**Tracked undercarriage chassis, 2.5 t class**

**Who needs it and why**
- Builders of small drill rigs, carriers and work platforms buy a finished hydraulic crawler base and put their own machine on it.
- They need a base that drives over finished paving as well as rubble.

**Volume and cost**
- 120 bases a year, to order.
- Factory cost aim: €7,000 each.

**Load and travel**
- Payload 2,500 kg moving, kerbs and stones included; 3,000 kg standing on firm, level ground.
- Climb, and hold on, a 25° slope with 2,500 kg.
- Turn on the spot on dry paving.
- At least 2 km/h.

**Size and mass**
- At most 2,200 mm long, 1,150 mm wide and 550 mm high.
- At least 200 mm clear above the ground along the middle.
- Mass 750 kg, so that a small trailer can take the finished machine.

**What the host machine gives**
- 220 bar and 31 L/min for each side; no electricity.
- Hose connections for each side: two G3/8 working lines and one G1/4 drain.
- Loss of pressure must stop the base and hold it.
- Builders weld or drill their own frames on, so they need plain, level mounting faces without a fixed hole pattern.

**Ground and service**
- Must not mark paving.
- Damage to whatever touches the ground is repaired on site, piece by piece, with hand tools and with the track in place.
- Runs in mud and standing water, with no routine greasing of its wheels.
- One person takes up track wear on site.
- A stone carried into the running gear must not break it.

The designer's answer:

**1. What the ground does to the base**

I allow 846 kg for the base: frame 222, chains 374, drives 87, idlers 99 and rollers 64. With 2,500 kg on top it weighs 3,346 × 9.81 = 32.8 kN.

- Level ground, ten rollers: 3.3 kN each.
- Kerb: with the payload central, one roller or idler carries a whole side, 16.4 kN.
- Sideways push at an idler on loose ground: 0.55 × 16.4 = 9 kN.
- 25° slope: 13.9 kN downhill plus 2.4 kN rolling drag (8%), so 8.1 kN a track.
- Spin turn on dry paving, friction 0.7, 1.1 m of track down: 0.7 × 32.8 × 1.1 / (4 × 0.78) = 8.1 kN, plus 1.3 kN drag, so 9.4 kN a track.

**2. Steel chain with rubber pads**

A one-piece rubber track is lighter and doesn't mark paving, but one deep cut scraps the whole loop. I choose a steel link chain, 40 links of 101.6 mm a side, with a rubber pad on each shoe. Two M12 nuts free a pad.

Shoes are 250 mm wide. At 300 mm the base would still fit the width limit, but the chains are already its heaviest group. Each shoe is welded to its two links, which saves shoe bolts; but a ruined shoe then takes its links with it, so I give up this saving in section 10.

**3. A welded frame that must stand on two corners**

Bolted side frames would ship flat, but need machined flanges. I weld two side channels and two 120 × 120 × 10 mm tubes into one frame. The beam tops, 870 mm apart and 345 mm above ground, are the builder's plain mounting faces.

Bending is easy on the beams: 29.4 kN over both, at mid-gauge, gives 14.7 × 780 / 4 = 2.9 kNm each, about 21 MPa. Twist on uneven ground is harder, so I use closed tubes. The rear beam's port windows have round ends.

Each channel is 170 mm wide with 8 mm walls. It is made as two bent halves, because our brake's punch can't reach into a whole channel. The halves also leave each wall open while its roller saddles are welded.

**4. Pull, speed and brake in one bought hub**

- Motor: 19.4 cm³ at 220 bar gives 68 Nm.
- Reducer: 68 × 39.95 × 0.9 = 2,440 Nm peak; 1,900 Nm rated.
- Sprocket: at 172 mm pitch radius that is 14.2 kN peak and 11.0 kN rated, against 9.4 kN needed.
- Speed: 21 teeth with a bushing in every second gap lay down 1,067 mm a turn. At 38 rpm that is 2.4 km/h.

A gearless motor would need about 700 cm³ a turn, and its brake would have to hold 1.2 kNm on the slope. Ahead of the reducer the brake needs only 30 Nm. Four wet faces under 3 kN of springs give about 51 Nm at friction 0.1. Travel pressure releases the brake, so losing pressure closes it.

At full recoil on a kerb the hub bearings carry √(46.9² + 16.4²) = 50 kN. The nearer row takes 19/32 of it, about 30 kN before side load, against 46 kN static. What side load adds by tilting the hub must be worked out before release. Nine M10 screws on 175 mm hold the hub; each passes 3.1 kN of torque load by friction.

**5. An idler that gives way to stones**

A plain screw adjuster is cheaper, but a stone would then load the chain without limit. I put a grease cylinder in series with a preloaded spring.

- Spring: 25 mm wire, 9.5 coils, 419 N/mm. Fitted 72 mm short of free, it holds 30.2 kN. Twice the rated chain pull in reverse is 22 kN, so the idler stays put in normal driving. At peak pull it is 28.3 kN, so the spring must be ordered with its load at most 6% low.
- Recoil: 40 mm, ending at 46.9 kN. On a 45 mm ram that is 295 bar.
- Wear: 25 mm of forward adjustment, pumped in through a valve behind a small plate.

The idler's slide blocks run between horseshoe rails welded to both walls.

**6. Wheels filled once**

Five rollers a side stand 225 mm apart, 2.2 links, so the chain joints don't reach them all together. Flats on the shaft ends sit in saddles, so the bolts carry no weight.

Rollers and idlers share bronze bushes, collars and floating face seals: 24 sets a base. Greased plain bushes would cost less but need routine greasing. On a kerb each roller bush sees 8,200 / (30 × 21) = 13 MPa.

A bent steel slide carries the upper run. A carrier roller would add another sealed bearing.

**7. Hoses inside the frame**

Three hoses a side leave the motor forward, run inside the channel and turn into the rear beam, where a port block offers G3/8, G3/8 and G1/4. The DN10 hoses lie at R132 (least R90), the DN6 hose at R110 (least R75).

A 6 mm steel shield lies over the hoses, along the inside of the rear beam. Without it, only 26 mm of air would part the beam's 10 mm top wall from the hose fittings, and a builder's drill could cross that in one slip.

**8. How each family is made**

- Frame plates: laser cut S355 and S235, bent where needed, then welded. At 120 bases a year this needs no dies and serves the cost aim. The drive seats are machined after welding.
- Shoes and links, 9,600 shoes a year: forged with 5° draft. A special rolled shoe section would be only 2.4 km a year, too little to pay for rolls.
- Roller halves: forged C45, turned, welded in pairs, treads hardened.
- Sprockets and idler wheels, 240 of each: sand cast 42CrMo4, since a pattern costs less than dies.
- Crossbeams, idler slide blocks, yokes and pad cores: sawn from stock. Port blocks: milled.
- Pins, track bushings, shafts, collars, bronze bushes, spring seats, tie rods, grease cylinders and rams: turned. Pins, track bushings and shafts are then hardened and ground, rams ground and chromed.
- Recoil springs: coiled, with ground ends.
- Pads: natural rubber moulded onto a steel core.
- Bought: travel drives, seals, hoses, fittings, grease valves and fasteners.

**9. Order of assembly**

1. Weld saddles into the open walls; clamp the walls onto the rails and cross plates; close the roof; add chain slide, end plate, drive plate and guard.
2. Grind the hose shield's long edges where needed, as the tube can be 2 mm narrower inside than drawn; slide it into the rear beam and weld it at both open ends; join the sides with beams and gussets; machine the drive seats; paint.
3. Bolt in drives and sprockets. Draw the hoses through the port windows while the channels are open below.
4. Lift in the preloaded tensioners, then slide the idlers in from the nose.
5. Fit the rollers from below, with shims.
6. Wrap the chains round and drive in the master pins.
7. Fit pads, tension the chains, test, close the covers.

For service, pads come off with the chain in place, the guard cover gives access to the motor, and the master pin opens the chain.

**10. Check against the brief**

The model below still has welded shoes; I hold back its release until they are bolted on, the side load on the hub bearings is worked out and the buyer has answered on the mass.

- Payload, moving and standing: strength to be tested. With the laden base on one idler and the opposite sprocket, I estimate 286 MPa at the port windows, against 355 MPa yield. Rocking gives about ±154 MPa there, so fatigue needs a test, which must also cover the end welds of the hose shield.
- Kerbs: to be tested; I estimate 520 MPa in a shoe hardened to 1,100 MPa, still without bolt holes.
- 25° climb: met, 8.1 kN needed and 11.0 kN rated a track. Holding: to be tested; 51 Nm estimated against 30 Nm.
- Spin turn: to be tested; 9.4 kN a track at friction 0.7 with the payload central, against 11.0 kN rated. Grippier paving would draw on the 14.2 kN peak.
- Speed: met, 2.4 km/h against 2.
- Size: met, about 1,960 × 1,030 × 484 mm against 2,200 × 1,150 × 550; the length grows to about 1,995 mm as the chain turns and its wear is taken up.
- Middle clearance: met on new pads, 225 mm against 200; missed by 1 mm on pads worn down to the steel ribs, which leave 199 mm. The service instructions must have pads changed while at least 1 mm of rubber still stands above the ribs. The motor guards beside the tracks hang to 118 mm.
- Mass: missed, 846 kg estimated against 750. The chains are the price of replaceable pads. Question to the buyer: can the trailer take 96 kg more, plus shoe bolts, or should one-piece rubber tracks replace the chains, at the loss of piece-by-piece repair?
- Supply and ports: met; each side runs on 220 bar and 31 L/min through two G3/8 ports and one G1/4; nothing electric. Stop on pressure loss: to be tested.
- Mounting faces: met for plain faces, both at 345 mm. They are left unmachined, so their level after welding is to be tested. They lie below the chain tops, so the host's frame needs feet that fit the 530 mm between the shoes. Hoses lie under the rear face, where a builder's drill or weld could breach them. The steel shield between them lies 25 mm below the face, and the builder's instructions limit drills and bolts to a depth of 20 mm. The shield's resistance to drill and heat is to be tested.
- Paving: to be tested for rubber scuffs in spot turns. On flat ground, new pads keep the steel ribs 26 mm off it.
- Repair on site: met for pads; missed for shoes, which are welded to their links and need the chain opened. They must be bolted on instead; the bolts have to be sized for kerbs and spin turns, need room for their heads under the pads, and add weight and cost.
- Mud and water: to be tested. No wheel greasing: met by the sealed oil fill.
- Wear take-up: met, 25 mm at the idler, which one person pumps forward with a grease gun.
- Stones: to be tested. The idler has room for 40 mm of recoil or 40 mm of fitting slack, not both, so the chain must be tensioned before driving. At 9 kN sideways I estimate 270 MPa and 1 mm at the frame's nose.
- Cost: not costed, so the €7,000 aim isn't shown; material, bought parts and labour have to be priced first. The cut and welded frame, the shared bearing ends, the bent slide and the bought drive serve it.

design.py (build123d, millimetres) builds the pieces and their assembly, and ends with product, the parts list, where each made piece names the folder of its shop programs. Its other words: bodies: what moves as one, the first standing still; joins: how the copies of a body hold; joints: a tree, each at 0 in the pose drawn; stops: copies that meet at the end of a range; loops: pins that close a linkage; couples: gears, screws, belts and cables; followers: pushed along until they touch; rolls: how it runs on the floor; springs: their two ends; cables: drawn only; order: each copy with the way it comes from, and how far; show: about six seconds of the product at work; along: threaded on before the wire is fixed; carries: the load of its use; yearly: how many are made in a year; spec: the ratings, loads, sizes and flows of such a product; drives: what moves each axis; tools: tool points with their payload. Part 1 of 3:

FILE: design.py
"""Crawler undercarriage of the 2.5 t class: steel chains with bolt-on rubber pads and two hydraulic travel drives."""

import math
from functools import cache
from itertools import accumulate

from build123d import *


# Layout. x runs to the rear from the middle roller; the left track is at -y.
GAUGE = 780
LEFT, RIGHT = -1, 1
SIDES = {LEFT: "left", RIGHT: "right"}
SPROCKET_X, SPROCKET_Z = 745, 246
IDLER_X, IDLER_Z = -759.5, 242
ROLLER_PITCH, ROLLERS, ROLLER_Z = 225, 5, 146
ROLLER_XS = [(k - ROLLERS // 2) * ROLLER_PITCH for k in range(ROLLERS)]
CHAIN_PHASE = {LEFT: -68.5, RIGHT: -71}  # where the first bushing sits on each sprocket

# Chain
PITCH, LINKS = 101.6, 40
PIN_D, PIN_L, PIN_PRESS, MASTER_PRESS = 19, 96, 0.06, 0.05
PIN_MARK, MASTER_MARK = 5, 10
BUSHING_D, BUSHING_BORE, BUSHING_L, BUSHING_PRESS = 29, 19.3, 63, 0.07  # packed with grease
PIN_SEAL_D, PIN_SEAL_DEPTH = 28, 3.5
LUG_R, RAIL, SOLE, RAIL_STOCK = 21, 30, 22, 2.5  # from the pin centres
LEAF, INNER_FACE, OUTER_FACE = 12, 31, 32  # each leaf lies this far from the chain line
LEAF_END, LUG_SLOPE, SOLE_SLOPE = 73, 50, 3
BOSS_R, BOSS_H = 18, 3
WINDOW_L, WINDOW_W, WINDOW_RISE = 30, 21, 5
LOBE_L, LOBE_W, LOBE_H, LOBE_SPAN, LOBE_DROP = 22, 10, 3, 24, 14
FORGE_DRAFT = 5
BEND_BACK, BEND_ROUND = -9, 45  # what a pin allows: the shoes meet just past the first

# Shoe and pad; heights are from the face that is welded to the links
SHOE_W, SHOE_T, SHOE_PARTING, GROUSER_H = 250, 6, 5, 20  # the web lies under the pad
SHOE_HEEL, SHOE_LIP, LIP_ROOT, LIP_H, LIP_GROOVE = 46, 51, 44, 13, 8
GROUSER_ROOT, GROUSER_IN, GROUSER_OUT = 31, 35, 42
PAD_U = PITCH / 2 + 4
PAD_ROWS = [(SHOE_T, 52, 244), (23, 57, 247), (25, 66, 250), (32, 65, 249), (44.5, 45, 196)]  # height, width, length
PAD_R, PAD_H = 5, 46
RIB_W, RIB_PITCH, RIB_LENGTHS = 8, 12, (170, 180, 170)
CORE_L, CORE_W, CORE_T = 200, 30, 12
STUD_D, STUD_L, STUD_SPAN, STUD_HOLE = 12, 33, 175, 13.5
CHAIN_Z = PAD_H + SOLE  # pin centres of the ground run

# Side frame
FRAME_W, FRAME_T, FRAME_BEND = 170, 8, 10
FRAME_BOTTOM, FRAME_TOP = 128, 333
FRAME_IN = FRAME_W / 2 - FRAME_T
FRAME_EAVE = FRAME_TOP - FRAME_T - FRAME_BEND
NOSE_X, ROOF_X, FRAME_END = -828, -800, 525
NOSE_CHAMFER, NOSE_BROW = 75, 306
SLOT_W, SLOT_END, SLOT_R = 94, -557, 25
ACCESS_X, ACCESS_Z, ACCESS_D, ACCESS_T, ACCESS_SPAN = -278, 265, 115, 4, 96
ACCESS_HOLE = 72
ROLLER_BOLT, ROLLER_BOLT_HOLE = 14, 15.5
END_T, END_PROUD = 25, 3
SLIDE_TOP, SLIDE_HALF, SLIDE_SLOPE, SLIDE_W, SLIDE_T, SLIDE_BEND = 384, 56, 54, 120, 8, 18
CHEEK_T, CHEEK_INSET = 6, 2
SADDLE_W, SADDLE_UP, SADDLE_DOWN, SADDLE_T = 70, 45, 12, 8
SHIM_T = 1.5  # chosen from 0.5 to 2.5 to suit the welded frame
RAIL_W, RAIL_T, RAIL_FROM, RAIL_BRIDGE, RAIL_ROOT, RAIL_EAR, RAIL_PLAY = 28, 12, -812, 55, 35, 20, 1.5
ARCH_X, ARCH_T, ARCH_BOTTOM, ARCH_WINDOW = -517, 12, 182, (80, 76)
GUIDE_X, GUIDE_T, GUIDE_PLAY, KEEPER_SIZE, KEEPER_T, KEEPER_SPAN = -363, 15, 1, (114, 26), 8, 88
BULKHEAD_X, BULKHEAD_T, BULKHEAD_BOTTOM, LEG_W = 142, 20, 200, 17
FIT_UP = 0.2  # gap of plates that are set in for welding

# Crossbeams
BEAM, BEAM_R, BEAM_Z, BEAM_LAP = 120, 12, 285, 54
BEAM_T = 10
FRONT_BEAM_X, REAR_BEAM_X = -490, 380
BEAM_SPAN, LAP_BEVEL = GAUGE - FRAME_W, 6
BEAM_VENT = 6
SHIELD_L, SHIELD_T, SHIELD_Z = 600, 6, 314  # its top lies 25 below the mounting face; builders may drill 20 deep
GUSSET, GUSSET_T, GUSSET_TOE, GUSSET_Z = 105, 8, 8, 294
GUSSETS = [(FRONT_BEAM_X, -1), (FRONT_BEAM_X, 1), (REAR_BEAM_X, -1)]

# Motor pocket; depths are inboard from the chain line
GUARD_R, GUARD_T, GUARD_FROM, GUARD_TO = 128, 10, 50, 170
GUARD_X = FRAME_END + END_T - SPROCKET_X
DRIVE_PLATE_T, DRIVE_SEAT_D, DRIVE_SEAT_DEPTH, PILOT_LEAD = 20, 200, 2, 1
DRIVE_PLATE_BACK = GUARD_FROM + DRIVE_PLATE_T - DRIVE_SEAT_DEPTH
COVER_T, COVER_GAP, COVER_FRONT, COVER_R = 5, 2, 6, 14
TAB_T, TAB_W, TAB_REACH, TAB_ALONG = 12, 32, 18, 95

# Hose way
HOSE_BIG, HOSE_SMALL, HOSE_RISE = 17, 13, 19  # EN 857 2SC: DN10 bends to R90, DN6 to R75
BEND_BIG, BEND_SMALL, LANE_BIG, LANE_SMALL = 132, 110, 45, 29  # the radii as laid, and how near they come to the chain line
G38, G14, G_PITCH = 16.66, 13.16, 1.337  # ISO 228 G3/8 and G1/4
NOTCH_L, NOTCH_H = 55, 84
END_WINDOW, END_WINDOW_AT, END_WINDOW_RISE, WINDOW_R = (50, 80), 52, 8, 12
WALL_WINDOW, WALL_WINDOW_Z = (94, 62), 268.5
PORT_Y, PORT_DROP, PORT_WINDOW, PORT_FLANGE, PORT_SCREWS = 125, 6, (88, 66), (132, 84), (112, 56)
PORT_T, PORT_FLANGE_T, PORT_SPIGOT = 28, 6, tuple(size - 1 for size in PORT_WINDOW)
HOSE_BLOCK_T, HOSE_BLOCK_SQUEEZE, HOSE_SLOT, TRIM = 12, 0.6, 27, 2
PORT_BIG_AT, PORT_SMALL_AT, ELBOW_REACH, FERRULE = -11, -33, 20, 36

# Sprocket: a bushing lies in every second gap
TEETH, TOOTH_TIP, TOOTH_FLANK, GAP_R = 21, 182, 27, 15.5
SPROCKET_R = PITCH / 2 / math.sin(math.radians(360 / TEETH))
RIM_T, TIP_T, WEB_T, WEB_R, RIM_R, TAPER_R = 28, 20, 16, 119, 125, 162
CAST_DRAFT = 2
HUB_PILOT, HUB_PCD, DRIVE_BOLTS, PILOT_PLAY = 175, 200, 9, 0.1

# Travel drive; its stations are outboard from the chain line
DRUM_D, DRUM_END, DRUM_STEP, LID_D, LID_T = 170, 115, 20, 150, 15
PLUG_R, PLUG_D, PLUG_ANGLE = 55, 34, 64
FRAME_PILOT, FRAME_PCD, FLANGE_D, FLANGE_T, HUB_FLANGE_D = 150, 175, 196, 17, 222
MOTOR_BACK, VALVE_BACK, VALVE_W, VALVE_H = -72, -140, 72, 120
VALVE_BIG_AT, VALVE_SMALL_AT, FITTING_L = -100, -126, 42
MAIN_BORE, MAIN_D, MAIN_W, MAIN_AT, MAIN_BALL, MAIN_BALLS = 95, 130, 18, (-22, 10), 11, 28  # angular contact 71919, 46 kN static a row
HUB_SEAL_D, HUB_SEAL_AT = 156, -31.5
BARREL_D, BARREL_AT, PISTONS, PISTON_D, PISTON_R, SWASH, SWASH_AT = 70, (-67, -17), 9, 13, 25, 18, 4  # 19.4 cm3
MOTOR_FLOOR, SPINDLE_END, MOTOR_SHAFT, QUILL = 20, 37, 20, 14
BRAKE_D, BRAKE_AT, DISC_T, BRAKE_SPRINGS, BRAKE_SPRING_R = 100, -40, 2, 9, 43
RELEASE_D, RELEASE_AT, RELEASE_W, RELEASE_FEED = 112, -58, 2, 64  # 15 bar on this step lifts 3 kN of springs
MODULE, RING, SUN_1, PLANET_1, SUN_2, PLANET_2, PLANETS = 2, 68, 10, 29, 16, 26, 3
STAGE_1, STAGE_2, POST_1, POST_2 = (79, 93), (39, 65), 15, 25
ORBIT_1, ORBIT_2 = MODULE * (SUN_1 + PLANET_1) / 2, MODULE * (SUN_2 + PLANET_2) / 2
CARRIER_RATIO = -RING / SUN_2
MOTOR_RATIO = CARRIER_RATIO + (CARRIER_RATIO - 1) * RING / SUN_1  # -39.95

# Bearing ends, the same in rollers and idlers; stations are outward from the thrust face
JOURNAL, JOURNAL_PLAY, SEAT, SEAT_PRESS = 30, 0.17, 28, 0.05  # pressing in closes the bush by half of this play
BUSH_D, BUSH_L, BUSH_FLANGE, BUSH_FLANGE_T, BUSH_PRESS = 38, 22, 45, 3, 0.1
OIL_GROOVE_W, OIL_GROOVE_DEPTH = 4, 1
END_PLAY, SEAL_D, SEAL_W, SEAL_AT, SEAL_SQUEEZE = 0.3, 55, 10, 11.5, 0.2
SEAL_GAP, SEAL_DEPTH, SEAL_RAMP, SEAL_LIP, SEAL_LIP_W = 3, 9.5, 10, 0.3, 2  # the housing of a 38 x 51 x 20 floating seal
COLLAR_D, COLLAR_NOSE, COLLAR_FROM, COLLAR_TO, HUB_END = 62, 37, SEAL_AT + SEAL_GAP / 2, 25.5, 16
ROLLER_THRUST, IDLER_THRUST = 42, 29
OIL_WAY, OIL_THREAD, OIL_PITCH, OIL_HOLE = 7, 12, 1, 4

# Roller
TREAD_R = ROLLER_Z - CHAIN_Z - RAIL
ROLLER_FLANGE_R, WAIST_R, WAIST, TREAD_FROM, TREAD_TO, FLANGE_FROM = 61, 39, 9, 19, 48, 51
WELD_GROOVE, CHAMBER_R, CHAMBER_L = 5, 29, 10
ROLLER_SHAFT_L, SHAFT_FLAT, SHAFT_THREAD, SHAFT_DRILLED = 2 * (FRAME_IN - SHIM_T), 11, 28, 34

# Idler
IDLER_R, IDLER_FACE, RIDGE_R = 130, 43, 141  # on a straight chain the ridge clears the bushings by 4.5
RIDGE_TOP, RIDGE_ROOT, IDLER_RIM_R, IDLER_WEB, IDLER_HUB_R = 14, 17, 117, 7, 40
WEB_HOLES, WEB_HOLE_D, WEB_HOLE_R = 4, 44, 79
IDLER_CHAMBER_D, IDLER_CHAMBER_W = 60, 14  # 30 cm3 of oil
ARM_H, ARM_T, ARM_NOSE, ARM_L, ARM_RISE, ARM_PLAY = 80, 20, 40, 149, 6, 2
ARM_Y = FRAME_IN - ARM_PLAY - ARM_T / 2
ARM_PIN, YOKE_H, YOKE_T, YOKE_SCREW_SPAN, SPRING_RISE = 8, 70, 30, 40, 16
YOKE_X, ARM_Z, SPRING_Z = IDLER_X + ARM_L, IDLER_Z + ARM_RISE, IDLER_Z + SPRING_RISE
RAIL_SPAN = ARM_H + 2 * RAIL_PLAY + RAIL_T

# Tensioner
# 419 N/mm: 30.2 kN as fitted, against twice the peak chain pull in reverse, 28.3 kN; 46.9 kN and 765 MPa at full recoil, 32 short of solid.
SPRING_D, SPRING_WIRE, SPRING_COILS, SPRING_L, SPRING_FREE = 125, 25, 9.5, 360, 432
RECOIL, RETRACT = 40, 40  # the chain rides over the teeth at 39.5 of recoil
SEAT_D, SEAT_T, SEAT_SPIGOT_D, SEAT_SPIGOT, SEAT_BOSS_D, SEAT_BOSS, SEAT_BORE = 120, 12, 73, 20, 46, 6, 21
ROD_D, STEM_D, STEM_IN, STEM_PROUD, NUT_H = 30, 20, 21, 46, 18
CYLINDER_D, CYLINDER_L, CYLINDER_DEPTH, CYLINDER_FLATS, FLATS_FROM = 66, 200, 135, 60, 40
RAM_D, RAM_PLAY, TENON_D, TENON_L, TENON_PRESS = 45, 0.4, 20, 28, 0.04
WIPER_GROOVE, CUP_GROOVE, BAND_GROOVES = (53, 2, 6), (53, 22, 31), [(48, 9, 19), (48, 52, 62)]  # diameter, and stations from the mouth
GREASE_WAY, VALVE_AT, VALVE_THREAD, VALVE_STUD, VALVE_WASHER = 12, 156, 17, 15.5, 1.5
SPRING_X = BULKHEAD_X - SEAT_T - SPRING_L
MOUTH_X = SPRING_X - SEAT_T - SEAT_BOSS - CYLINDER_L
RAM_L = MOUTH_X + CYLINDER_DEPTH - RETRACT - YOKE_X - YOKE_T

LOW = (Align.CENTER, Align.CENTER, Align.MIN)
HIGH = (Align.CENTER, Align.CENTER, Align.MAX)


def polar(r, angle):
    return r * math.cos(math.radians(angle)), r * math.sin(math.radians(angle))


def tan(angle):
    return math.tan(math.radians(angle))


def outline(points, plane=Plane.XY):
    """A closed outline through points; a third number rounds that corner."""
    with BuildSketch(plane) as sketch:
        with BuildLine():
            Polyline(*[p[:2] for p in points], close=True)
        make_face()
        for x, y, r in (p for p in points if len(p) > 2):
            fillet(sketch.vertices().sort_by_distance((x, y, 0))[0], r)
    return sketch.sketch


def half_section(points):
    """Radius and height of a piece that is round about z."""
    return outline(points, Plane.XZ)


def both_ends(points):
    """Adds the mirror image, in the second coordinate, of a run of points."""
    return [*points, *[(a, -b, *r) for a, b, *r in reversed(points)]]


def ring_section(bore, d, start, end):
    return half_section([(bore / 2, start), (d / 2, start), (d / 2, end), (bore / 2, end)])


def drillings(ways):
    """The oil ways of a casting, each a diameter and the points that it runs through."""
    with BuildPart() as holes:
        for d, *points in ways:
            for start, end in zip(map(Vector, points), map(Vector, points[1:])):
                with Locations(Plane((start + end) / 2, z_dir=end - start)):
                    Cylinder(d / 2, (end - start).length + 0.8 * d)
    return holes.part


# ---------------------------------------------------------------- chain


def leaf_outline(offset, turned_round):
    """One leaf of a link: a round lug, the rail above and the sole below."""
    top = RAIL + RAIL_STOCK
    brow, heel = polar(LUG_R, 90 + LUG_SLOPE), polar(LUG_R, 270 - SOLE_SLOPE)
    with BuildSketch(Plane.XZ.offset(offset)) as sketch:
        with BuildLine():
            ThreePointArc(brow, (-LUG_R, 0), heel)
            FilletPolyline(heel, (heel[0] + (SOLE + heel[1]) / tan(SOLE_SLOPE), -SOLE), (LEAF_END, -SOLE), (LEAF_END, top), (brow[0] + (top - brow[1]) / tan(LUG_SLOPE), top), brow, radius=5)
        make_face()
        if turned_round:
            mirror(about=Plane.YZ.offset(PITCH / 2), mode=Mode.REPLACE)
    return sketch.sketch


@cache
def make_link_forging():
    """The left link as it leaves the dies; the bushing's centre is the origin."""
    with BuildPart() as link:
        extrude(leaf_outline(INNER_FACE, False), LEAF, dir=(0, 1, 0), taper=FORGE_DRAFT)
        extrude(leaf_outline(OUTER_FACE, True), LEAF, dir=(0, -1, 0), taper=FORGE_DRAFT)
        fillet(link.faces().sort_by(Axis.Y)[0].edges() + link.faces().sort_by(Axis.Y)[-1].edges(), 1.5)
        with BuildSketch(Plane.XZ.offset(INNER_FACE)):
            with Locations((PITCH / 2, (RAIL + RAIL_STOCK - SOLE) / 2)):
                RectangleRounded(2 * LEAF_END - PITCH, RAIL + RAIL_STOCK + SOLE, 5)
        extrude(amount=OUTER_FACE - INNER_FACE)
        with BuildSketch(Plane.XZ.offset(OUTER_FACE + LEAF)):
            with Locations((PITCH, 0)):
                Circle(BOSS_R)
        extrude(amount=BOSS_H, taper=45)
        with BuildSketch(Plane.XZ.offset(OUTER_FACE + LEAF)):  # the two lobes of the foot
            with Locations((PAD_U, -LOBE_DROP)), GridLocations(LOBE_SPAN, 0, 2, 1):
                SlotOverall(LOBE_L, LOBE_W)
        extrude(amount=LOBE_H, taper=45)
        with BuildSketch(Plane.XZ.offset((INNER_FACE + OUTER_FACE) / 2)):
            with Locations((PITCH / 2, WINDOW_RISE)):
                SlotOverall(WINDOW_L, WINDOW_W)
        extrude(amount=LEAF + 1, both=True, taper=-7, mode=Mode.SUBTRACT)
    return link.part


@cache
def make_left_link():
    with BuildPart() as link:
        add(make_link_forging())
        split(bisect_by=Plane.XY.offset(RAIL), keep=Keep.BOTTOM)
        with BuildSketch(Plane.XZ):
            Circle(BUSHING_D / 2)
            with Locations((PITCH, 0)):
                Circle(PIN_D / 2)
        extrude(amount=PIN_L, mode=Mode.SUBTRACT)
        with BuildSketch(Plane.XZ):  # seat of the pin's seal
            with Locations((PITCH, 0)):
                Circle(PIN_SEAL_D / 2)
        extrude(amount=OUTER_FACE + PIN_SEAL_DEPTH, mode=Mode.SUBTRACT)
    return link.part


def make_right_link():
    with BuildPart() as link:
        add(mirror(make_left_link(), Plane.XZ, mode=Mode.PRIVATE))
    return link.part


def pin_profile(press):
    r = (PIN_D + press) / 2
    return [(r - 0.7, PIN_L / 2), (r, PIN_L / 2 - 2)]


def make_track_pin(press=PIN_PRESS, mark=PIN_MARK):
    with BuildPart() as pin:
        revolve(half_section(both_ends([(0, (PIN_L - mark) / 2), (mark / 2, PIN_L / 2), *pin_profile(press)])), Axis.Z)
    return pin.part


def make_master_pin():
    """A lighter fit than the others, and marked by larger centres for the drift"""
    return make_track_pin(MASTER_PRESS, MASTER_MARK)


BUSHING_OUTSIDE = [((BUSHING_D + BUSHING_PRESS) / 2 - 0.6, BUSHING_L / 2), ((BUSHING_D + BUSHING_PRESS) / 2, BUSHING_L / 2 - 1.5)]


def make_track_bushing():
    with BuildPart() as bushing:
        revolve(half_section(both_ends([(BUSHING_BORE / 2, BUSHING_L / 2), *BUSHING_OUTSIDE])), Axis.Z)
    return bushing.part


@cache
def make_shoe_forging():
    """Two grousers and a beaded lip; z points to the ground."""
    lean = tan(FORGE_DRAFT)
    section = [(-LIP_ROOT, 0), (SHOE_HEEL - SHOE_PARTING * lean, 0), (SHOE_HEEL, SHOE_PARTING), (GROUSER_OUT, GROUSER_H, 1.5), (GROUSER_IN, GROUSER_H, 1.5), (GROUSER_ROOT, SHOE_T, 5),
               (-GROUSER_ROOT, SHOE_T, 5), (-GROUSER_IN, GROUSER_H, 1.5), (-GROUSER_OUT, GROUSER_H, 1.5), (-LIP_ROOT, LIP_GROOVE, 1.5), (3.5 - SHOE_LIP, LIP_H, 1.5), (0.8 - SHOE_LIP, LIP_H, 1.5), (-SHOE_LIP, SHOE_PARTING)]
    ends = [(SHOE_W / 2 - (SHOE_PARTING + 1) * lean, -1), (SHOE_W / 2, SHOE_PARTING), (SHOE_W / 2 - GROUSER_H * lean, SHOE_PARTING + GROUSER_H)]
    with BuildPart() as shoe:
        extrude(outline(section, Plane.XZ), SHOE_W, both=True)
        extrude(outline([*ends, *[(-y, z) for y, z in reversed(ends)]], Plane.YZ), PITCH, both=True, mode=Mode.INTERSECT)
    return shoe.part


def make_shoe():
    with BuildPart() as shoe:
        add(make_shoe_forging())
        with GridLocations(0, STUD_SPAN, 1, 2):
            Hole(STUD_HOLE / 2)
    return shoe.part


def make_pad_core():
    with BuildPart() as core:
        Box(CORE_W, CORE_L, CORE_T, align=LOW)
        with GridLocations(0, STUD_SPAN, 1, 2):
            Hole(STUD_D / 2)
    return core.part


@cache
def make_pad_body():
    with BuildPart() as pad:
        for height, width, length in PAD_ROWS:
            with BuildSketch(Plane.XY.offset(height)):
                RectangleRounded(width, length, PAD_R)
        loft(ruled=True)
        with BuildSketch(Plane.XY.offset(PAD_ROWS[-1][0])):
            for k, length in enumerate(RIB_LENGTHS):
                with Locations(((k - 1) * RIB_PITCH, 0)):
                    SlotOverall(length, RIB_W, rotation=90)
        extrude(amount=PAD_H - PAD_ROWS[-1][0], taper=20)
    return pad.part


def make_pad():
    with BuildPart() as pad:
        add(make_pad_body())
        with Locations((0, 0, SHOE_T)):
            Box(CORE_W, CORE_L, CORE_T, align=LOW, mode=Mode.SUBTRACT)
    return pad.part


# ---------------------------------------------------------------- frame

NOSE = [(NOSE_X + NOSE_CHAMFER, FRAME_BOTTOM), (NOSE_X, FRAME_BOTTOM + NOSE_CHAMFER), (NOSE_X, NOSE_BROW), (ROOF_X, FRAME_EAVE)]


@cache
def make_frame_angle(wall):
    """Half of a side frame, its wall to the left or right; its origin lies on the floor, on the chain line, under the middle roller.
    Two are butt welded along the roof from both sides, as the brake's punch is too shallow for a whole channel"""
    out, inside = wall * FRAME_W / 2, wall * FRAME_IN
    section = [(0, FRAME_TOP), (out, FRAME_TOP, FRAME_BEND + FRAME_T), (out, FRAME_BOTTOM), (inside, FRAME_BOTTOM), (inside, FRAME_TOP - FRAME_T, FRAME_BEND), (0, FRAME_TOP - FRAME_T)]
    with BuildPart() as angle:
        extrude(outline(section, Plane.YZ.offset(NOSE_X)), FRAME_END - NOSE_X, dir=(1, 0, 0))
        extrude(outline([*NOSE, (ROOF_X, FRAME_TOP), (FRAME_END, FRAME_TOP), (FRAME_END, FRAME_BOTTOM)], Plane.XZ), FRAME_W, both=True, mode=Mode.INTERSECT)
        extrude(outline(both_ends([(NOSE_X, SLOT_W / 2), (SLOT_END, SLOT_W / 2, SLOT_R)]), Plane.XY.offset(FRAME_TOP)), 2 * FRAME_T, both=True, mode=Mode.SUBTRACT)
        with BuildSketch(Plane.XZ):
            with Locations(*[(x, ROLLER_Z) for x in ROLLER_XS]):
                Circle(ROLLER_BOLT_HOLE / 2)
        extrude(amount=FRAME_W, both=True, mode=Mode.SUBTRACT)
    return angle.part


def make_outer_wall(side):
    with BuildPart() as wall:
        add(make_frame_angle(side))
        with BuildSketch(Plane.XZ):  # grease valve opening and its two M8 holes
            with Locations((ACCESS_X, ACCESS_Z)):
                Circle(ACCESS_HOLE / 2)
                with GridLocations(ACCESS_SPAN, 0, 2, 1):
                    Circle(4)
        extrude(amount=FRAME_W, both=True, mode=Mode.SUBTRACT)
    return wall.part


def make_inner_wall(side):
    with BuildPart() as wall:
        add(make_frame_angle(-side))
        with BuildSketch(Plane.XZ):  # hose way into the rear beam
            with Locations((REAR_BEAM_X, WALL_WINDOW_Z)):
                RectangleRounded(*WALL_WINDOW, WINDOW_R)
        extrude(amount=FRAME_W, both=True, mode=Mode.SUBTRACT)
    return wall.part


def make_end_plate():
    """x points inboard from the chain line, y up from the sprocket's axis."""
    out, top, bottom = -FRAME_W / 2 - END_PROUD, FRAME_TOP + END_PROUD - SPROCKET_Z, FRAME_BOTTOM - END_PROUD - SPROCKET_Z
    with BuildPart() as plate:
        extrude(outline([(out, bottom), (GUARD_TO, bottom), (GUARD_TO, top), (out, top, FRAME_BEND + FRAME_T + END_PROUD)]), END_T)
        with BuildSketch():  # hose way
            with Locations((END_WINDOW_AT, END_WINDOW_RISE)):
                RectangleRounded(*END_WINDOW, WINDOW_R)
        extrude(amount=END_T, mode=Mode.SUBTRACT)
    return plate.part


def guard_normal(height, way):
    """The direction that faces outward from a straight leg of the guard, which starts at that height on the end plate."""
    z = height - SPROCKET_Z
    return math.degrees(math.atan2(z, GUARD_X) - way * math.acos(GUARD_R / math.hypot(GUARD_X, z)))


GUARD_NORMALS = guard_normal(FRAME_TOP, 1), guard_normal(FRAME_BOTTOM, -1)
GUARD_LEGS = [math.sqrt(GUARD_X**2 + (z - SPROCKET_Z) ** 2 - GUARD_R**2) for z in (FRAME_TOP, FRAME_BOTTOM)]
POCKET_R = GUARD_R - GUARD_T


def on_leg(leg, r, along):
    """A point at r from the drive's axis, so far forward along the upper (0) or lower (1) leg."""
    return tuple(Vector(polar(r, GUARD_NORMALS[leg])) + Vector(polar(along, GUARD_NORMALS[leg] + (90, -90)[leg])))[:2]


def pocket_outline(r, front, corner=0):
    """The shape inside the guard, from x = front round the drive."""
    ends = [(front, (r - front * polar(1, a)[0]) / polar(1, a)[1]) for a in GUARD_NORMALS]
    with BuildSketch() as sketch:
        with BuildLine():
            Polyline(on_leg(0, r, 0), *ends, on_leg(1, r, 0))
            ThreePointArc(on_leg(1, r, 0), (r, 0), on_leg(0, r, 0))
        make_face()
        if corner:
            fillet(sketch.vertices().group_by(Axis.X)[0], corner)
    return sketch.sketch


TAB_PLACES = [(on_leg(leg, POCKET_R - TAB_REACH, GUARD_LEGS[leg] - TAB_ALONG), GUARD_NORMALS[leg]) for leg in (0, 1)] + [((POCKET_R - TAB_REACH, 0), 0)]


def make_motor_guard():
    with BuildPart() as guard:
        with BuildSketch():
            with BuildLine():
                for r in (GUARD_R, POCKET_R):
                    ThreePointArc(on_leg(1, r, 0), (r, 0), on_leg(0, r, 0))
                for leg, length in enumerate(GUARD_LEGS):
                    Polyline(on_leg(leg, GUARD_R, 0), on_leg(leg, GUARD_R, length), on_leg(leg, POCKET_R, length), on_leg(leg, POCKET_R, 0))
            make_face()
        extrude(amount=GUARD_TO - GUARD_FROM, dir=(0, 0, 1))
    return guard.part


def make_drive_plate(side):
    """Takes the travel drive's pilot (150) and its nine M10 on 175, on a seat that is faced after welding; z points outboard"""
    bore, seat = (FRAME_PILOT + PILOT_PLAY) / 2, DRIVE_PLATE_T - DRIVE_SEAT_DEPTH
    with BuildPart() as plate:
        extrude(pocket_outline(POCKET_R - FIT_UP, GUARD_X), DRIVE_PLATE_T, dir=(0, 0, 1))
        with BuildSketch():
            with Locations((GUARD_X, END_WINDOW_RISE)):
                RectangleRounded(2 * NOTCH_L, NOTCH_H, 15)
            with PolarLocations(FRAME_PCD / 2, DRIVE_BOLTS, 180):
                Circle(5.5)
        extrude(amount=DRIVE_PLATE_T, mode=Mode.SUBTRACT)
        revolve(half_section([(0, 0), (bore, 0), (bore, seat - PILOT_LEAD), (bore + PILOT_LEAD, seat), (DRIVE_SEAT_D / 2, seat), (DRIVE_SEAT_D / 2, DRIVE_PLATE_T), (0, DRIVE_PLATE_T)]), Axis.Z, mode=Mode.SUBTRACT)
        if side == RIGHT:
            mirror(about=Plane.XZ, mode=Mode.REPLACE)
    return plate.part


def make_motor_cover():
    with BuildPart() as cover:
        extrude(pocket_outline(POCKET_R - COVER_GAP, GUARD_X + COVER_FRONT, COVER_R), COVER_T, dir=(0, 0, 1))
        with Locations(*[at for at, _ in TAB_PLACES]):
            Hole(5.5)
    return cover.part


def make_cover_tab():
    """Tapped M10; its root follows the guard's curve"""
    with BuildPart() as tab:
        with BuildSketch():
            with Locations((TAB_REACH, 0)):
                SlotCenterToCenter(2 * TAB_REACH, TAB_W)
            with Locations((TAB_REACH - POCKET_R, 0)):
                Circle(POCKET_R, mode=Mode.INTERSECT)
            Circle(5, mode=Mode.SUBTRACT)
        extrude(amount=TAB_T)
    return tab.part


@cache
def make_front_beam():
    """Square tube along y, coped so that its top laps onto the side frames."""
    cope = FRAME_TOP - BEAM_Z
    with BuildPart() as beam:
        with BuildSketch(Plane.XZ):
            RectangleRounded(BEAM, BEAM, BEAM_R)
            RectangleRounded(BEAM - 2 * BEAM_T, BEAM - 2 * BEAM_T, BEAM_R - BEAM_T, mode=Mode.SUBTRACT)
        extrude(amount=BEAM_SPAN / 2 + BEAM_LAP, both=True)
        with Locations(Plane.XY.offset(-BEAM / 2).reverse()):  # vents the hollow in welding, and drains it
            Hole(BEAM_VENT / 2, BEAM_T)
        for side in SIDES:
            wall, far = side * BEAM_SPAN / 2, side * GAUGE / 2
            extrude(outline([(wall, -BEAM), (wall, cope, FRAME_BEND + FRAME_T), (far, cope), (far, -BEAM)], Plane.YZ), BEAM, both=True, mode=Mode.SUBTRACT)
            end = wall + side * BEAM_LAP  # the lap slopes down into its weld
            extrude(outline([(end - side * LAP_BEVEL, BEAM / 2), (end, BEAM / 2), (end, BEAM / 2 - LAP_BEVEL)], Plane.YZ), BEAM, both=True, mode=Mode.SUBTRACT)
    return beam.part


def make_rear_beam():
    """Uneven ground twists it, so its port windows have round ends, and its other walls are whole but for the vent."""
    with BuildPart() as beam:
        add(make_front_beam())
        with BuildSketch(Plane.YZ):  # windows and M8 holes for the port blocks
            with Locations((0, -PORT_DROP)), GridLocations(2 * PORT_Y, 0, 2, 1):
                SlotOverall(*PORT_WINDOW)
                with GridLocations(*PORT_SCREWS, 2, 2):
                    Circle(4)
        extrude(amount=-BEAM, mode=Mode.SUBTRACT)
    return beam.part


def make_hose_shield():
    """Lies in the rear beam, between the builder's drill and the hoses"""
    with BuildPart() as shield:
        Box(BEAM - 2 * BEAM_T - 2 * FIT_UP, SHIELD_L, SHIELD_T, align=LOW)
    return shield.part


def make_gusset():
    with BuildPart() as gusset:
        extrude(outline([(0, 0), (GUSSET, 0), (GUSSET, GUSSET_TOE), (GUSSET_TOE, GUSSET), (0, GUSSET)]), GUSSET_T)
    return gusset.part


SLIDE_H = SLIDE_TOP - FRAME_TOP
SLIDE_KNEE = SLIDE_HALF - SLIDE_T * tan(SLIDE_SLOPE / 2)  # the inside corner
SLIDE_FOOT = SLIDE_KNEE + (SLIDE_H - SLIDE_T) / tan(SLIDE_SLOPE)


def make_chain_slide():
    """The hump that carries the upper run; it stands on z = 0."""
    toe = polar(SLIDE_T, 90 - SLIDE_SLOPE)
    half = [(SLIDE_KNEE, SLIDE_H - SLIDE_T, SLIDE_BEND), (SLIDE_FOOT, 0), (SLIDE_FOOT + toe[0], toe[1]), (SLIDE_HALF, SLIDE_H, SLIDE_BEND + SLIDE_T)]
    with BuildPart() as slide:
        extrude(outline([*half, *[(-x, *rest) for x, *rest in reversed(half)]], Plane.XZ), SLIDE_W / 2, both=True)
    return slide.part


def make_slide_cheek():
    knee, foot, top = SLIDE_KNEE - FIT_UP, SLIDE_FOOT - FIT_UP, SLIDE_H - SLIDE_T - FIT_UP
    vent = 5  # the clipped toes vent the hollow
    toe = foot - vent / tan(SLIDE_SLOPE)
    with BuildPart() as cheek:
        extrude(outline([(-toe, 0), (toe, 0), (toe, vent), (knee, top, SLIDE_BEND), (-knee, top, SLIDE_BEND), (-toe, vent)]), CHEEK_T)
    return cheek.part


def make_idler_rail():
    """Both rails of one level, bridged behind the idler so that the nose can't spread; its ears, behind x = 0, lie in the roof arch's notches"""
    nose, edge, ear = RAIL_FROM - ARCH_X, FRAME_IN - RAIL_W, FRAME_IN - RAIL_EAR
    with BuildPart() as rail:
        extrude(outline(both_ends([(-RAIL_BRIDGE, edge, RAIL_ROOT), (nose + 10, edge), (nose, edge + 5), (nose, FRAME_IN), (ARCH_T, FRAME_IN), (ARCH_T, ear), (0, ear)])), RAIL_T, dir=(0, 0, 1))
    return rail.part


def channel_filler(lowest, legs=True):
    """A plate's outline across the channel, about the spring's axis; its corners are clipped for the bends, and its legs hold the walls down to the rollers' shafts."""
    top, bottom, foot, leg = FRAME_TOP - FRAME_T - SPRING_Z, lowest - SPRING_Z, ROLLER_Z - SPRING_Z, FRAME_IN - LEG_W
    half = [*([(leg, bottom), (leg, foot), (FRAME_IN, foot)] if legs else [(FRAME_IN, bottom)]), (FRAME_IN, top - FRAME_BEND), (FRAME_IN - FRAME_BEND, top)]
    return outline([*half, *[(-y, z) for y, z in reversed(half)]])


def make_roof_arch():
    """Sets the height of the idler's rails, and ties them to the roof and the front beam; the ram and the mud pass its window"""
    with BuildPart() as arch:
        extrude(channel_filler(ARCH_BOTTOM, legs=False), ARCH_T)
        with BuildSketch():
            with Locations((0, ARM_Z - SPRING_Z)):
                RectangleRounded(*ARCH_WINDOW, WINDOW_R)
                with GridLocations(2 * FRAME_IN, RAIL_SPAN, 2, 2):
                    Rectangle(2 * (RAIL_EAR + FIT_UP), RAIL_T + 2 * FIT_UP)
        extrude(amount=ARCH_T, mode=Mode.SUBTRACT)
    return arch.part


GUIDE_R, KEEPER_THREAD = CYLINDER_D / 2 + GUIDE_PLAY, 16


def make_cylinder_guide():
    """The grease cylinder slides in its fork, whose flats keep the valve facing outward"""
    with BuildPart() as guide:
        extrude(channel_filler(SPRING_Z - GUIDE_R), GUIDE_T)
        with BuildSketch():
            with Locations((0, -GUIDE_R)):
                RectangleRounded(CYLINDER_FLATS + 2 * GUIDE_PLAY, 4 * GUIDE_R, WINDOW_R)
        extrude(amount=GUIDE_T, mode=Mode.SUBTRACT)
        with Locations(Plane.XZ.offset(GUIDE_R)):
            with Locations((0, GUIDE_T / 2)), GridLocations(KEEPER_SPAN, 0, 2, 1):
                CounterBoreHole(3.4, 4, KEEPER_THREAD, KEEPER_THREAD + 5)
    return guide.part


def make_bulkhead():
    """Takes the spring's thrust, and the boss of its rear seat"""
    with BuildPart() as bulkhead:
        extrude(channel_filler(BULKHEAD_BOTTOM), BULKHEAD_T)
        Hole(SEAT_BOSS_D / 2 + 0.4)
    return bulkhead.part


def make_roller_shim():
    """Fills the gap between a roller's shaft and the wall"""
    with BuildPart() as shim:
        extrude(outline([(way * SEAT / 2, z, 3) for way in (1, -1) for z in (FRAME_BOTTOM - ROLLER_Z, SHAFT_FLAT - 0.5)[::way]]), SHIM_T)
        Hole(ROLLER_BOLT / 2 + 0.5)
    return shim.part


def make_roller_saddle():
    """The flat of the roller's shaft bears in its notch; for welding it sits on a plug in the wall's bolt hole"""
    half, notch = SADDLE_W / 2, SEAT / 2 + 0.5
    with BuildPart() as saddle:
        extrude(outline([(-half, -SADDLE_DOWN), (-notch - 2, -SADDLE_DOWN), (-notch, 2 - SADDLE_DOWN), (-notch, SHAFT_FLAT, 3), (notch, SHAFT_FLAT, 3), (notch, 2 - SADDLE_DOWN), (notch + 2, -SADDLE_DOWN),
                         (half, -SADDLE_DOWN), (half, SADDLE_UP, 10), (-half, SADDLE_UP, 10)]), SADDLE_T)
    return saddle.part


def make_access_plate():
    with BuildPart() as plate:
        Cylinder(ACCESS_D / 2, ACCESS_T, align=LOW)
        with GridLocations(ACCESS_SPAN, 0, 2, 1):
            Hole(4.5)
    return plate.part


PORTS = [(PORT_BIG_AT, -HOSE_RISE, G38), (PORT_BIG_AT, HOSE_RISE, G38), (PORT_SMALL_AT, 0, G14)]


def make_port_block():
    """Where the host machine's hoses connect: two ISO 228 G3/8 and a G1/4, tapped through"""
    with BuildPart() as block:
        with BuildSketch():
            Rectangle(*PORT_FLANGE)
            with GridLocations(*PORT_SCREWS, 2, 2):
                Circle(4.5, mode=Mode.SUBTRACT)
        extrude(amount=PORT_FLANGE_T)
        with BuildSketch():
            SlotOverall(*PORT_SPIGOT)
        extrude(amount=PORT_T)
        for x, y, d in PORTS:
            with Locations((x, y)):
                Hole(d / 2)
    return block.part


def make_hose_block():
    """Squeezed into the end plate's window, it holds the three hoses, which cross it at a slant, off the cut edge; x points inboard"""
    with BuildPart() as block:
        with BuildSketch():
            RectangleRounded(*(size + HOSE_BLOCK_SQUEEZE for size in END_WINDOW), WINDOW_R)
            RectangleRounded(HOSE_SLOT, 2 * HOSE_RISE + HOSE_BIG + 2, HOSE_BIG / 2, mode=Mode.SUBTRACT)
            Rectangle(END_WINDOW[0], 1, align=(Align.MAX, Align.CENTER), mode=Mode.SUBTRACT)  # slit to lay the hoses in
        extrude(amount=HOSE_BLOCK_T)
    return block.part


# ---------------------------------------------------------------- sprocket, rollers and idlers


@cache
def make_toothed_disc():
    """The sprocket as cast, before its web is faced and bored."""
    root = Vector(SPROCKET_R, 0) + Vector(polar(GAP_R, 90 + TOOTH_FLANK))
    mouth = root + Vector(polar(2 * GAP_R, TOOTH_FLANK))
    with BuildSketch() as gap:
        with BuildLine():
            ThreePointArc(root, (SPROCKET_R - GAP_R, 0), (root.X, -root.Y))
            Polyline(root, mouth, (mouth.X, -mouth.Y), (root.X, -root.Y))
        make_face()
    with BuildPart() as disc:
        with BuildSketch():
            Circle(TOOTH_TIP)
            with PolarLocations(0, TEETH):
                add(gap.sketch, mode=Mode.SUBTRACT)
        extrude(amount=RIM_T / 2, both=True, taper=CAST_DRAFT)
        beyond = TOOTH_TIP + 1
        revolve(half_section(both_ends([(0, WEB_T / 2), (WEB_R, WEB_T / 2, 5), (RIM_R, RIM_T / 2, 3), (TAPER_R, RIM_T / 2), (beyond, TIP_T / 2)])), Axis.Z, mode=Mode.INTERSECT)
    return disc.part


def make_sprocket():
    """Fits the travel drive's hub: pilot 175, nine M10 on 200."""
    with BuildPart() as sprocket:
        add(make_toothed_disc())
        Hole((HUB_PILOT + PILOT_PLAY) / 2)
        with PolarLocations(HUB_PCD / 2, DRIVE_BOLTS):
            Hole(5.5)
    return sprocket.part


def seal_ramp(d, depth):
    return d / 2 - (depth - SEAL_LIP_W) * tan(SEAL_RAMP)


def seal_seat(face, way, d=SEAL_D):
    """One housing of a floating seal whose lapped faces lie at that station: lead-in, retaining lip, and the ramp on which the rubber ring loads the faces."""
    lip = d / 2 - SEAL_LIP
    points = [(d / 2 + 0.2, 0), (lip, 0.6), (lip, 1), (d / 2, SEAL_LIP_W), (seal_ramp(d, SEAL_DEPTH), SEAL_DEPTH, 0.8)]
    return [(r, face + way * (SEAL_GAP / 2 + depth), *corner) for r, depth, *corner in points]


def hub_bore(thrust):
    """From the bush's seat out to the labyrinth round the collar, at one end of a roller or idler."""
    flange, mouth, floor, seat = BUSH_FLANGE / 2 + 1, COLLAR_D / 2 + 1, thrust - BUSH_FLANGE_T, seal_seat(thrust + SEAL_AT, -1)[::-1]
    return [(BUSH_D / 2, floor - 0.8), (BUSH_D / 2 + 0.8, floor), (flange, floor, 0.8), (flange, seat[0][1]), *seat, (mouth, seat[-1][1], 0.8), (mouth, thrust + HUB_END)]


ROLLER_END = ROLLER_THRUST + HUB_END
ROLLER_OUTSIDE = [(ROLLER_FLANGE_R - 1.5, ROLLER_END), (ROLLER_FLANGE_R, ROLLER_END - 1.5), (ROLLER_FLANGE_R, FLANGE_FROM + 1), (ROLLER_FLANGE_R - 1, FLANGE_FROM), (TREAD_R, TREAD_TO, 3), (TREAD_R, TREAD_FROM, 3), (WAIST_R, WAIST, 5),
                  (WAIST_R, WELD_GROOVE / 2), (WAIST_R - WELD_GROOVE, 0)]
OIL_CHAMBER = [(CHAMBER_R, 0), (CHAMBER_R, CHAMBER_L, 5), (BUSH_D / 2, ROLLER_THRUST - BUSH_L - 3)]


def make_roller_half():
    """Two are welded together at z = 0."""
    with BuildPart() as half:
        revolve(half_section([*OIL_CHAMBER, *hub_bore(ROLLER_THRUST), *ROLLER_OUTSIDE]), Axis.Z)
    return half.part


def shaft_profile(thrust, length):
    """From one end of a roller's or idler's shaft to its journal."""
    seat, journal, shoulder = (SEAT + SEAT_PRESS) / 2, (JOURNAL - JOURNAL_PLAY) / 2, thrust + END_PLAY
    return [(seat - 0.8, length / 2), (seat, length / 2 - 1.5), (seat, shoulder), (journal - 0.3, shoulder), (journal, shoulder - 0.6)]


def make_roller_shaft():
    end = ROLLER_SHAFT_L / 2
    with BuildPart() as shaft:
        revolve(half_section(both_ends([(0, end - SHAFT_DRILLED), (6, end - SHAFT_DRILLED), (6, end - SHAFT_THREAD), (ROLLER_BOLT / 2, end - SHAFT_THREAD), (ROLLER_BOLT / 2, end),
                                        *shaft_profile(ROLLER_THRUST, ROLLER_SHAFT_L)])), Axis.Z)
        with Locations((0, SHAFT_FLAT + 5, end), (0, SHAFT_FLAT + 5, -end)):
            Box(SEAT, 10, 2 * (end - ROLLER_THRUST - COLLAR_TO), mode=Mode.SUBTRACT)
        with Locations((0, 0, end - SHAFT_DRILLED)):  # oil way; its M8 x 1 plug lies under one of the bolts
            CounterBoreHole(OIL_WAY / 2, 4, OIL_THREAD, end - SHAFT_DRILLED + 2)
        with BuildSketch(Plane.YZ):  # on the neutral axis
            Circle(OIL_HOLE / 2)
        extrude(amount=JOURNAL, mode=Mode.SUBTRACT)
    return shaft.part


BUSH_OUTSIDE = [((BUSH_D + BUSH_PRESS) / 2 - 0.5, -BUSH_L), ((BUSH_D + BUSH_PRESS) / 2, 1.5 - BUSH_L), ((BUSH_D + BUSH_PRESS) / 2, -BUSH_FLANGE_T), (BUSH_FLANGE / 2, -BUSH_FLANGE_T), (BUSH_FLANGE / 2, 0)]


def make_bush():
    """z = 0 is its thrust face; two grooves lead the oil along the bore and across that face to the seal, and the air back."""
    with BuildPart() as bush:
        revolve(half_section([(JOURNAL / 2, -0.5), (JOURNAL / 2, 0.5 - BUSH_L), (JOURNAL / 2 + 0.5, -BUSH_L), *BUSH_OUTSIDE, (JOURNAL / 2 + 0.5, 0)]), Axis.Z)
        Box(JOURNAL + 2 * OIL_GROOVE_DEPTH, OIL_GROOVE_W, BUSH_L, align=HIGH, mode=Mode.SUBTRACT)
        Box(BUSH_FLANGE + 2, OIL_GROOVE_W, OIL_GROOVE_DEPTH, align=HIGH, mode=Mode.SUBTRACT)
    return bush.part


COLLAR_OUTSIDE = [(COLLAR_NOSE / 2 - 0.5, END_PLAY), (COLLAR_NOSE / 2, END_PLAY + 0.5), (COLLAR_NOSE / 2, COLLAR_FROM), (COLLAR_D / 2 - 0.5, COLLAR_FROM), (COLLAR_D / 2, COLLAR_FROM + 0.5), (COLLAR_D / 2, COLLAR_TO - 1), (COLLAR_D / 2 - 1, COLLAR_TO)]
COLLAR_SEAT = seal_seat(SEAL_AT, 1)


def make_seal_collar():
    """Its nose takes the bush's thrust; its recess holds the standing half of the face seal."""
    with BuildPart() as collar:
        revolve(half_section([(SEAT / 2, END_PLAY + 0.4), (SEAT / 2 + 0.4, END_PLAY), *COLLAR_OUTSIDE, (SEAT / 2, COLLAR_TO)]), Axis.Z)
        revolve(half_section([(COLLAR_NOSE / 2, COLLAR_FROM), *COLLAR_SEAT, (COLLAR_NOSE / 2, COLLAR_FROM + SEAL_DEPTH)]), Axis.Z, mode=Mode.SUBTRACT)
    return collar.part


TORIC_AT, TORIC_SQUEEZE = (SEAL_GAP / 2 + SEAL_LIP_W, SEAL_W - 1), 0.45


def make_face_seal(d=SEAL_D):
    """The lapped iron ring of one half of a floating seal, its face on z = 0; it hangs in its toric ring, clear of the seat's floor."""
    r, (front, back) = d / 2, TORIC_AT
    with BuildPart() as seal:
        revolve(half_section([(r - 5, 0), (r - 2, 0), (r - 2, 1.5), (r - 4.5, 1.5), (r - 4.5, front), (r - 6, back), (r - 6, SEAL_W), (r - 8.5, SEAL_W), (r - 8.5, 1)]), Axis.Z)
    return seal.part


def make_toric_ring(d=SEAL_D, press=TORIC_SQUEEZE):
    """It rolls between the ramps of the housing and the iron ring, and is drawn into each by its squeeze."""
    front, back = TORIC_AT
    with BuildPart() as ring:
        revolve(half_section([*((seal_ramp(d, z - SEAL_GAP / 2) + press, z, 1.5) for z in TORIC_AT), (d / 2 - 6 - press, back, 1.5), (d / 2 - 4.5 - press, front, 1.5)]), Axis.Z)
    return ring.part


def make_hub_seal():
    with BuildPart() as seal:
        add(make_face_seal(HUB_SEAL_D))
        add(make_toric_ring(HUB_SEAL_D, 0))
    return seal.part


IDLER_END = IDLER_THRUST + HUB_END
IDLER_TREAD = [(IDLER_R - 2, IDLER_FACE), (IDLER_R, IDLER_FACE - 2), (IDLER_R, RIDGE_ROOT), (RIDGE_R - 1.5, RIDGE_TOP), (RIDGE_R, RIDGE_TOP - 1.5)]
IDLER_LEAN = (IDLER_FACE - IDLER_WEB) * tan(7)
IDLER_DISH = [(IDLER_HUB_R, IDLER_END), (IDLER_HUB_R + IDLER_LEAN, IDLER_WEB, 8), (IDLER_RIM_R - IDLER_LEAN, IDLER_WEB, 8), (IDLER_RIM_R, IDLER_FACE)]


def web_holes():
    """Cast through the idler's web, with draft from its middle."""
    with BuildPart() as holes:
        with PolarLocations(WEB_HOLE_R, WEB_HOLES):
            Cone(WEB_HOLE_D / 2, WEB_HOLE_D / 2 + 1, IDLER_WEB + 1, align=LOW)
        mirror(about=Plane.XY)
    return holes.part


def make_idler_wheel():
    with BuildPart() as wheel:
        revolve(half_section(both_ends([(IDLER_CHAMBER_D / 2, IDLER_CHAMBER_W / 2), (BUSH_D / 2, IDLER_CHAMBER_W / 2), *hub_bore(IDLER_THRUST), *IDLER_DISH, *IDLER_TREAD])), Axis.Z)
        add(web_holes(), mode=Mode.SUBTRACT)
    return wheel.part


IDLER_SHAFT_L = 2 * ARM_Y + ARM_T - 1
IDLER_PIN_OFFSET, COTTER_PLAY = SEAT / 2, 0.05  # the cotter pins lie half in the shaft, beside the oil way


def make_idler_shaft():
    end = IDLER_SHAFT_L / 2
    with BuildPart() as shaft:
        revolve(half_section(both_ends([(0, end), *shaft_profile(IDLER_THRUST, IDLER_SHAFT_L)])), Axis.Z)
        with Locations((0, 0, end)):  # oil way with its M8 x 1 plug
            CounterBoreHole(OIL_WAY / 2, 4, OIL_THREAD, end + 2)
        with BuildSketch(Plane.XZ):  # on the neutral axis
            Circle(OIL_HOLE / 2)
        extrude(amount=-JOURNAL, mode=Mode.SUBTRACT)
        with BuildSketch(Plane.XZ):
            with Locations((IDLER_PIN_OFFSET - COTTER_PLAY, 0)), GridLocations(0, 2 * ARM_Y, 1, 2):
                Circle(ARM_PIN / 2)
        extrude(amount=JOURNAL, both=True, mode=Mode.SUBTRACT)
    return shaft.part


ARM_BORE, ARM_CHAMFER, ARM_EDGE, ARM_THREAD = SEAT + 0.15, 8, 4, 20


def make_idler_arm():
    """Slides between the rails, its long edges clear of their welds; the shaft's bore is its origin."""
    with BuildPart() as arm:
        with Locations(((ARM_L - ARM_NOSE) / 2, ARM_RISE)):
            Box(ARM_NOSE + ARM_L, ARM_H, ARM_T)
        chamfer(arm.edges().filter_by(Axis.X), ARM_EDGE)
        for way in (-1, 1):
            edge = ARM_RISE + way * ARM_H / 2
            extrude(outline([(-ARM_NOSE, edge), (ARM_CHAMFER - ARM_NOSE, edge), (-ARM_NOSE, edge - way * ARM_CHAMFER)]), ARM_T, both=True, mode=Mode.SUBTRACT)
        Hole(ARM_BORE / 2)
        with BuildSketch(Plane.XZ):
            with Locations((IDLER_PIN_OFFSET, 0)):
                Circle(ARM_PIN / 2)
        extrude(amount=ARM_H, both=True, mode=Mode.SUBTRACT)
        with Locations(Plane.YZ.offset(ARM_L)):
            with Locations((ARM_RISE, 0)), GridLocations(YOKE_SCREW_SPAN, 0, 2, 1):
                CounterBoreHole(4.25, 5, ARM_THREAD, ARM_THREAD + 6)
    return arm.part


YOKE_W = 2 * ARM_Y + ARM_T


def make_yoke():
    with BuildPart() as yoke:
        Box(YOKE_W, YOKE_H, YOKE_T, align=LOW)
        with Locations((0, SPRING_Z - ARM_Z, YOKE_T)):
            CounterSinkHole(TENON_D / 2, TENON_D / 2 + 1, counter_sink_angle=90)
        with GridLocations(2 * ARM_Y, YOKE_SCREW_SPAN, 2, 2):
            Hole(5.5)
    return yoke.part


def make_recoil_spring():
    with BuildPart() as spring:
        revolve(ring_section(SPRING_D - 2 * SPRING_WIRE, SPRING_D, 0, SPRING_L), Axis.Z)
    return spring.part


SEAT_BACK = SEAT_T + SEAT_BOSS
SEAT_FRONT = [(SEAT_SPIGOT_D / 2 - 2, SEAT_SPIGOT), (SEAT_SPIGOT_D / 2, SEAT_SPIGOT - 4), (SEAT_SPIGOT_D / 2, 0, 1), (SEAT_D / 2, 0)]
SEAT_REAR = [(SEAT_BOSS_D / 2 - 1, -SEAT_BACK), (SEAT_BOSS_D / 2, 1 - SEAT_BACK), (SEAT_BOSS_D / 2, -SEAT_T), (SEAT_D / 2 - 1, -SEAT_T), (SEAT_D / 2, 1 - SEAT_T)]

def make_spring_seat():
    """The spring stands on z = 0, round the spigot; the boss bears on the cylinder, or lies in the bulkhead."""
    with BuildPart() as seat:
        revolve(half_section([(SEAT_BORE / 2, SEAT_SPIGOT), *SEAT_FRONT, *SEAT_REAR[::-1], (SEAT_BORE / 2, -SEAT_BACK)]), Axis.Z)
    return seat.part


ROD_FRONT, ROD_STOP, ROD_END = -SEAT_BACK - STEM_IN, SPRING_L - SEAT_SPIGOT - RECOIL, SPRING_L + SEAT_BACK + STEM_PROUD


def stem_profile(tip, shoulder):
    way = math.copysign(1, shoulder - tip)
    return [(STEM_D / 2 - 1.5, tip), (STEM_D / 2, tip + 1.5 * way), (STEM_D / 2, shoulder), (ROD_D / 2, shoulder)]


def make_tie_rod():
    """M20 at both ends, with z = 0 at the spring's front: one shoulder clamps the front seat to the cylinder, the other ends the recoil."""
    with BuildPart() as rod:
        revolve(half_section([(0, ROD_FRONT), *stem_profile(ROD_FRONT, SEAT_SPIGOT), *stem_profile(ROD_END, ROD_STOP)[::-1], (0, ROD_END)]), Axis.Z)
    return rod.part


CYLINDER_BORE, ROD_THREAD, ROD_DRILLED = RAM_D + RAM_PLAY, STEM_IN + 4, STEM_IN + 10
CYLINDER_INSIDE = [(RAM_D / 2 + 2, 0), (RAM_D / 2 + 2, WIPER_GROOVE[2]), (CYLINDER_BORE / 2, WIPER_GROOVE[2]), (CYLINDER_BORE / 2, CYLINDER_DEPTH)]
CYLINDER_GROOVES = [WIPER_GROOVE, BAND_GROOVES[0], CUP_GROOVE, BAND_GROOVES[1]]


def make_grease_cylinder():
    """Its mouth is on z = 0 and grease enters from +x. Wiper, guide bands and cup lie in the barrel, so that only the chromed ram slides on them."""
    with BuildPart() as cylinder:
        Cylinder(CYLINDER_D / 2, CYLINDER_L, align=LOW)
        chamfer(cylinder.edges().filter_by(GeomType.CIRCLE), 1)
        revolve(half_section([(0, 0), *CYLINDER_INSIDE, (0, CYLINDER_DEPTH)]), Axis.Z, mode=Mode.SUBTRACT)
        for groove in CYLINDER_GROOVES:
            revolve(ring_section(RAM_D, *groove), Axis.Z, mode=Mode.SUBTRACT)
        Cylinder(GREASE_WAY / 2, VALVE_AT + 4, align=LOW, mode=Mode.SUBTRACT)
        with Locations((0, 0, CYLINDER_L)):
            CounterBoreHole(8.75, STEM_D / 2, ROD_THREAD, ROD_DRILLED)
        with Locations((0, 0, FLATS_FROM)), GridLocations(CYLINDER_FLATS + 10, 0, 2, 1):
            Box(10, CYLINDER_D, CYLINDER_L, align=LOW, mode=Mode.SUBTRACT)
        with Locations(Plane.YZ.offset(CYLINDER_FLATS / 2)):
            with Locations((0, VALVE_AT)):
                CounterBoreHole(6.25, 7, VALVE_THREAD, CYLINDER_FLATS / 2)
    return cylinder.part


RAM_TIP = [(RAM_D / 2 - 1.5, RAM_L), (RAM_D / 2, RAM_L - 4)]
TENON_R = (TENON_D + TENON_PRESS) / 2
RAM_TENON = [(TENON_R - 0.7, -TENON_L), (TENON_R, 2 - TENON_L), (TENON_R, 0, 0.8), (RAM_D / 2 - 0.5, 0), (RAM_D / 2, 0.5)]


def make_grease_ram():
    """Pressed into the yoke up to its shoulder at z = 0."""
    with BuildPart() as ram:
        revolve(half_section([(0, -TENON_L), *RAM_TENON, *RAM_TIP[::-1], (0, RAM_L)]), Axis.Z)
    return ram.part


def make_keeper():
    """Closes the cylinder guide from below."""
    with BuildPart() as keeper:
        with BuildSketch():
            RectangleRounded(*KEEPER_SIZE, 3)
            with GridLocations(KEEPER_SPAN, 0, 2, 1):
                Circle(4.5, mode=Mode.SUBTRACT)
        extrude(amount=KEEPER_T)
    return keeper.part


# ---------------------------------------------------------------- travel drive, bought as one unit


def gear_outline(teeth, height, internal=False):
    """Involute teeth, one of them on +x; for a ring, the gaps."""
    pitch = MODULE * teeth / 2
    base = polar(pitch, 20)[0]
    root, tip = (pitch - 0.7 * MODULE, pitch + 1.15 * MODULE) if internal else (pitch - 1.15 * MODULE, pitch + 0.8 * MODULE)
    thickness = math.pi * MODULE / 2 + (0.25 if internal else -0.3)
    involute = lambda r: math.sqrt(max(r / base, 1) ** 2 - 1) - math.acos(min(base / r, 1))
    flank = [(r, math.degrees(thickness / 2 / pitch + involute(pitch) - involute(r))) for r in (root, pitch, tip)]
    with BuildSketch(Plane.XY.offset(height)) as sketch:
        with BuildLine():
            for k in range(teeth):
                up, down = ([polar(r, 360 * k / teeth + way * a) for r, a in flank] for way in (-1, 1))
                ThreePointArc(*up)
                Line(up[2], down[2])
                ThreePointArc(*down)
                Line(down[0], polar(root, 360 * (k + 1) / teeth - flank[0][1]))
        make_face()
    return sketch.sketch


def make_sleeve(bore, d, start, end):
    with BuildPart() as sleeve:
        revolve(ring_section(bore, d, start, end), Axis.Z)
    return sleeve.part
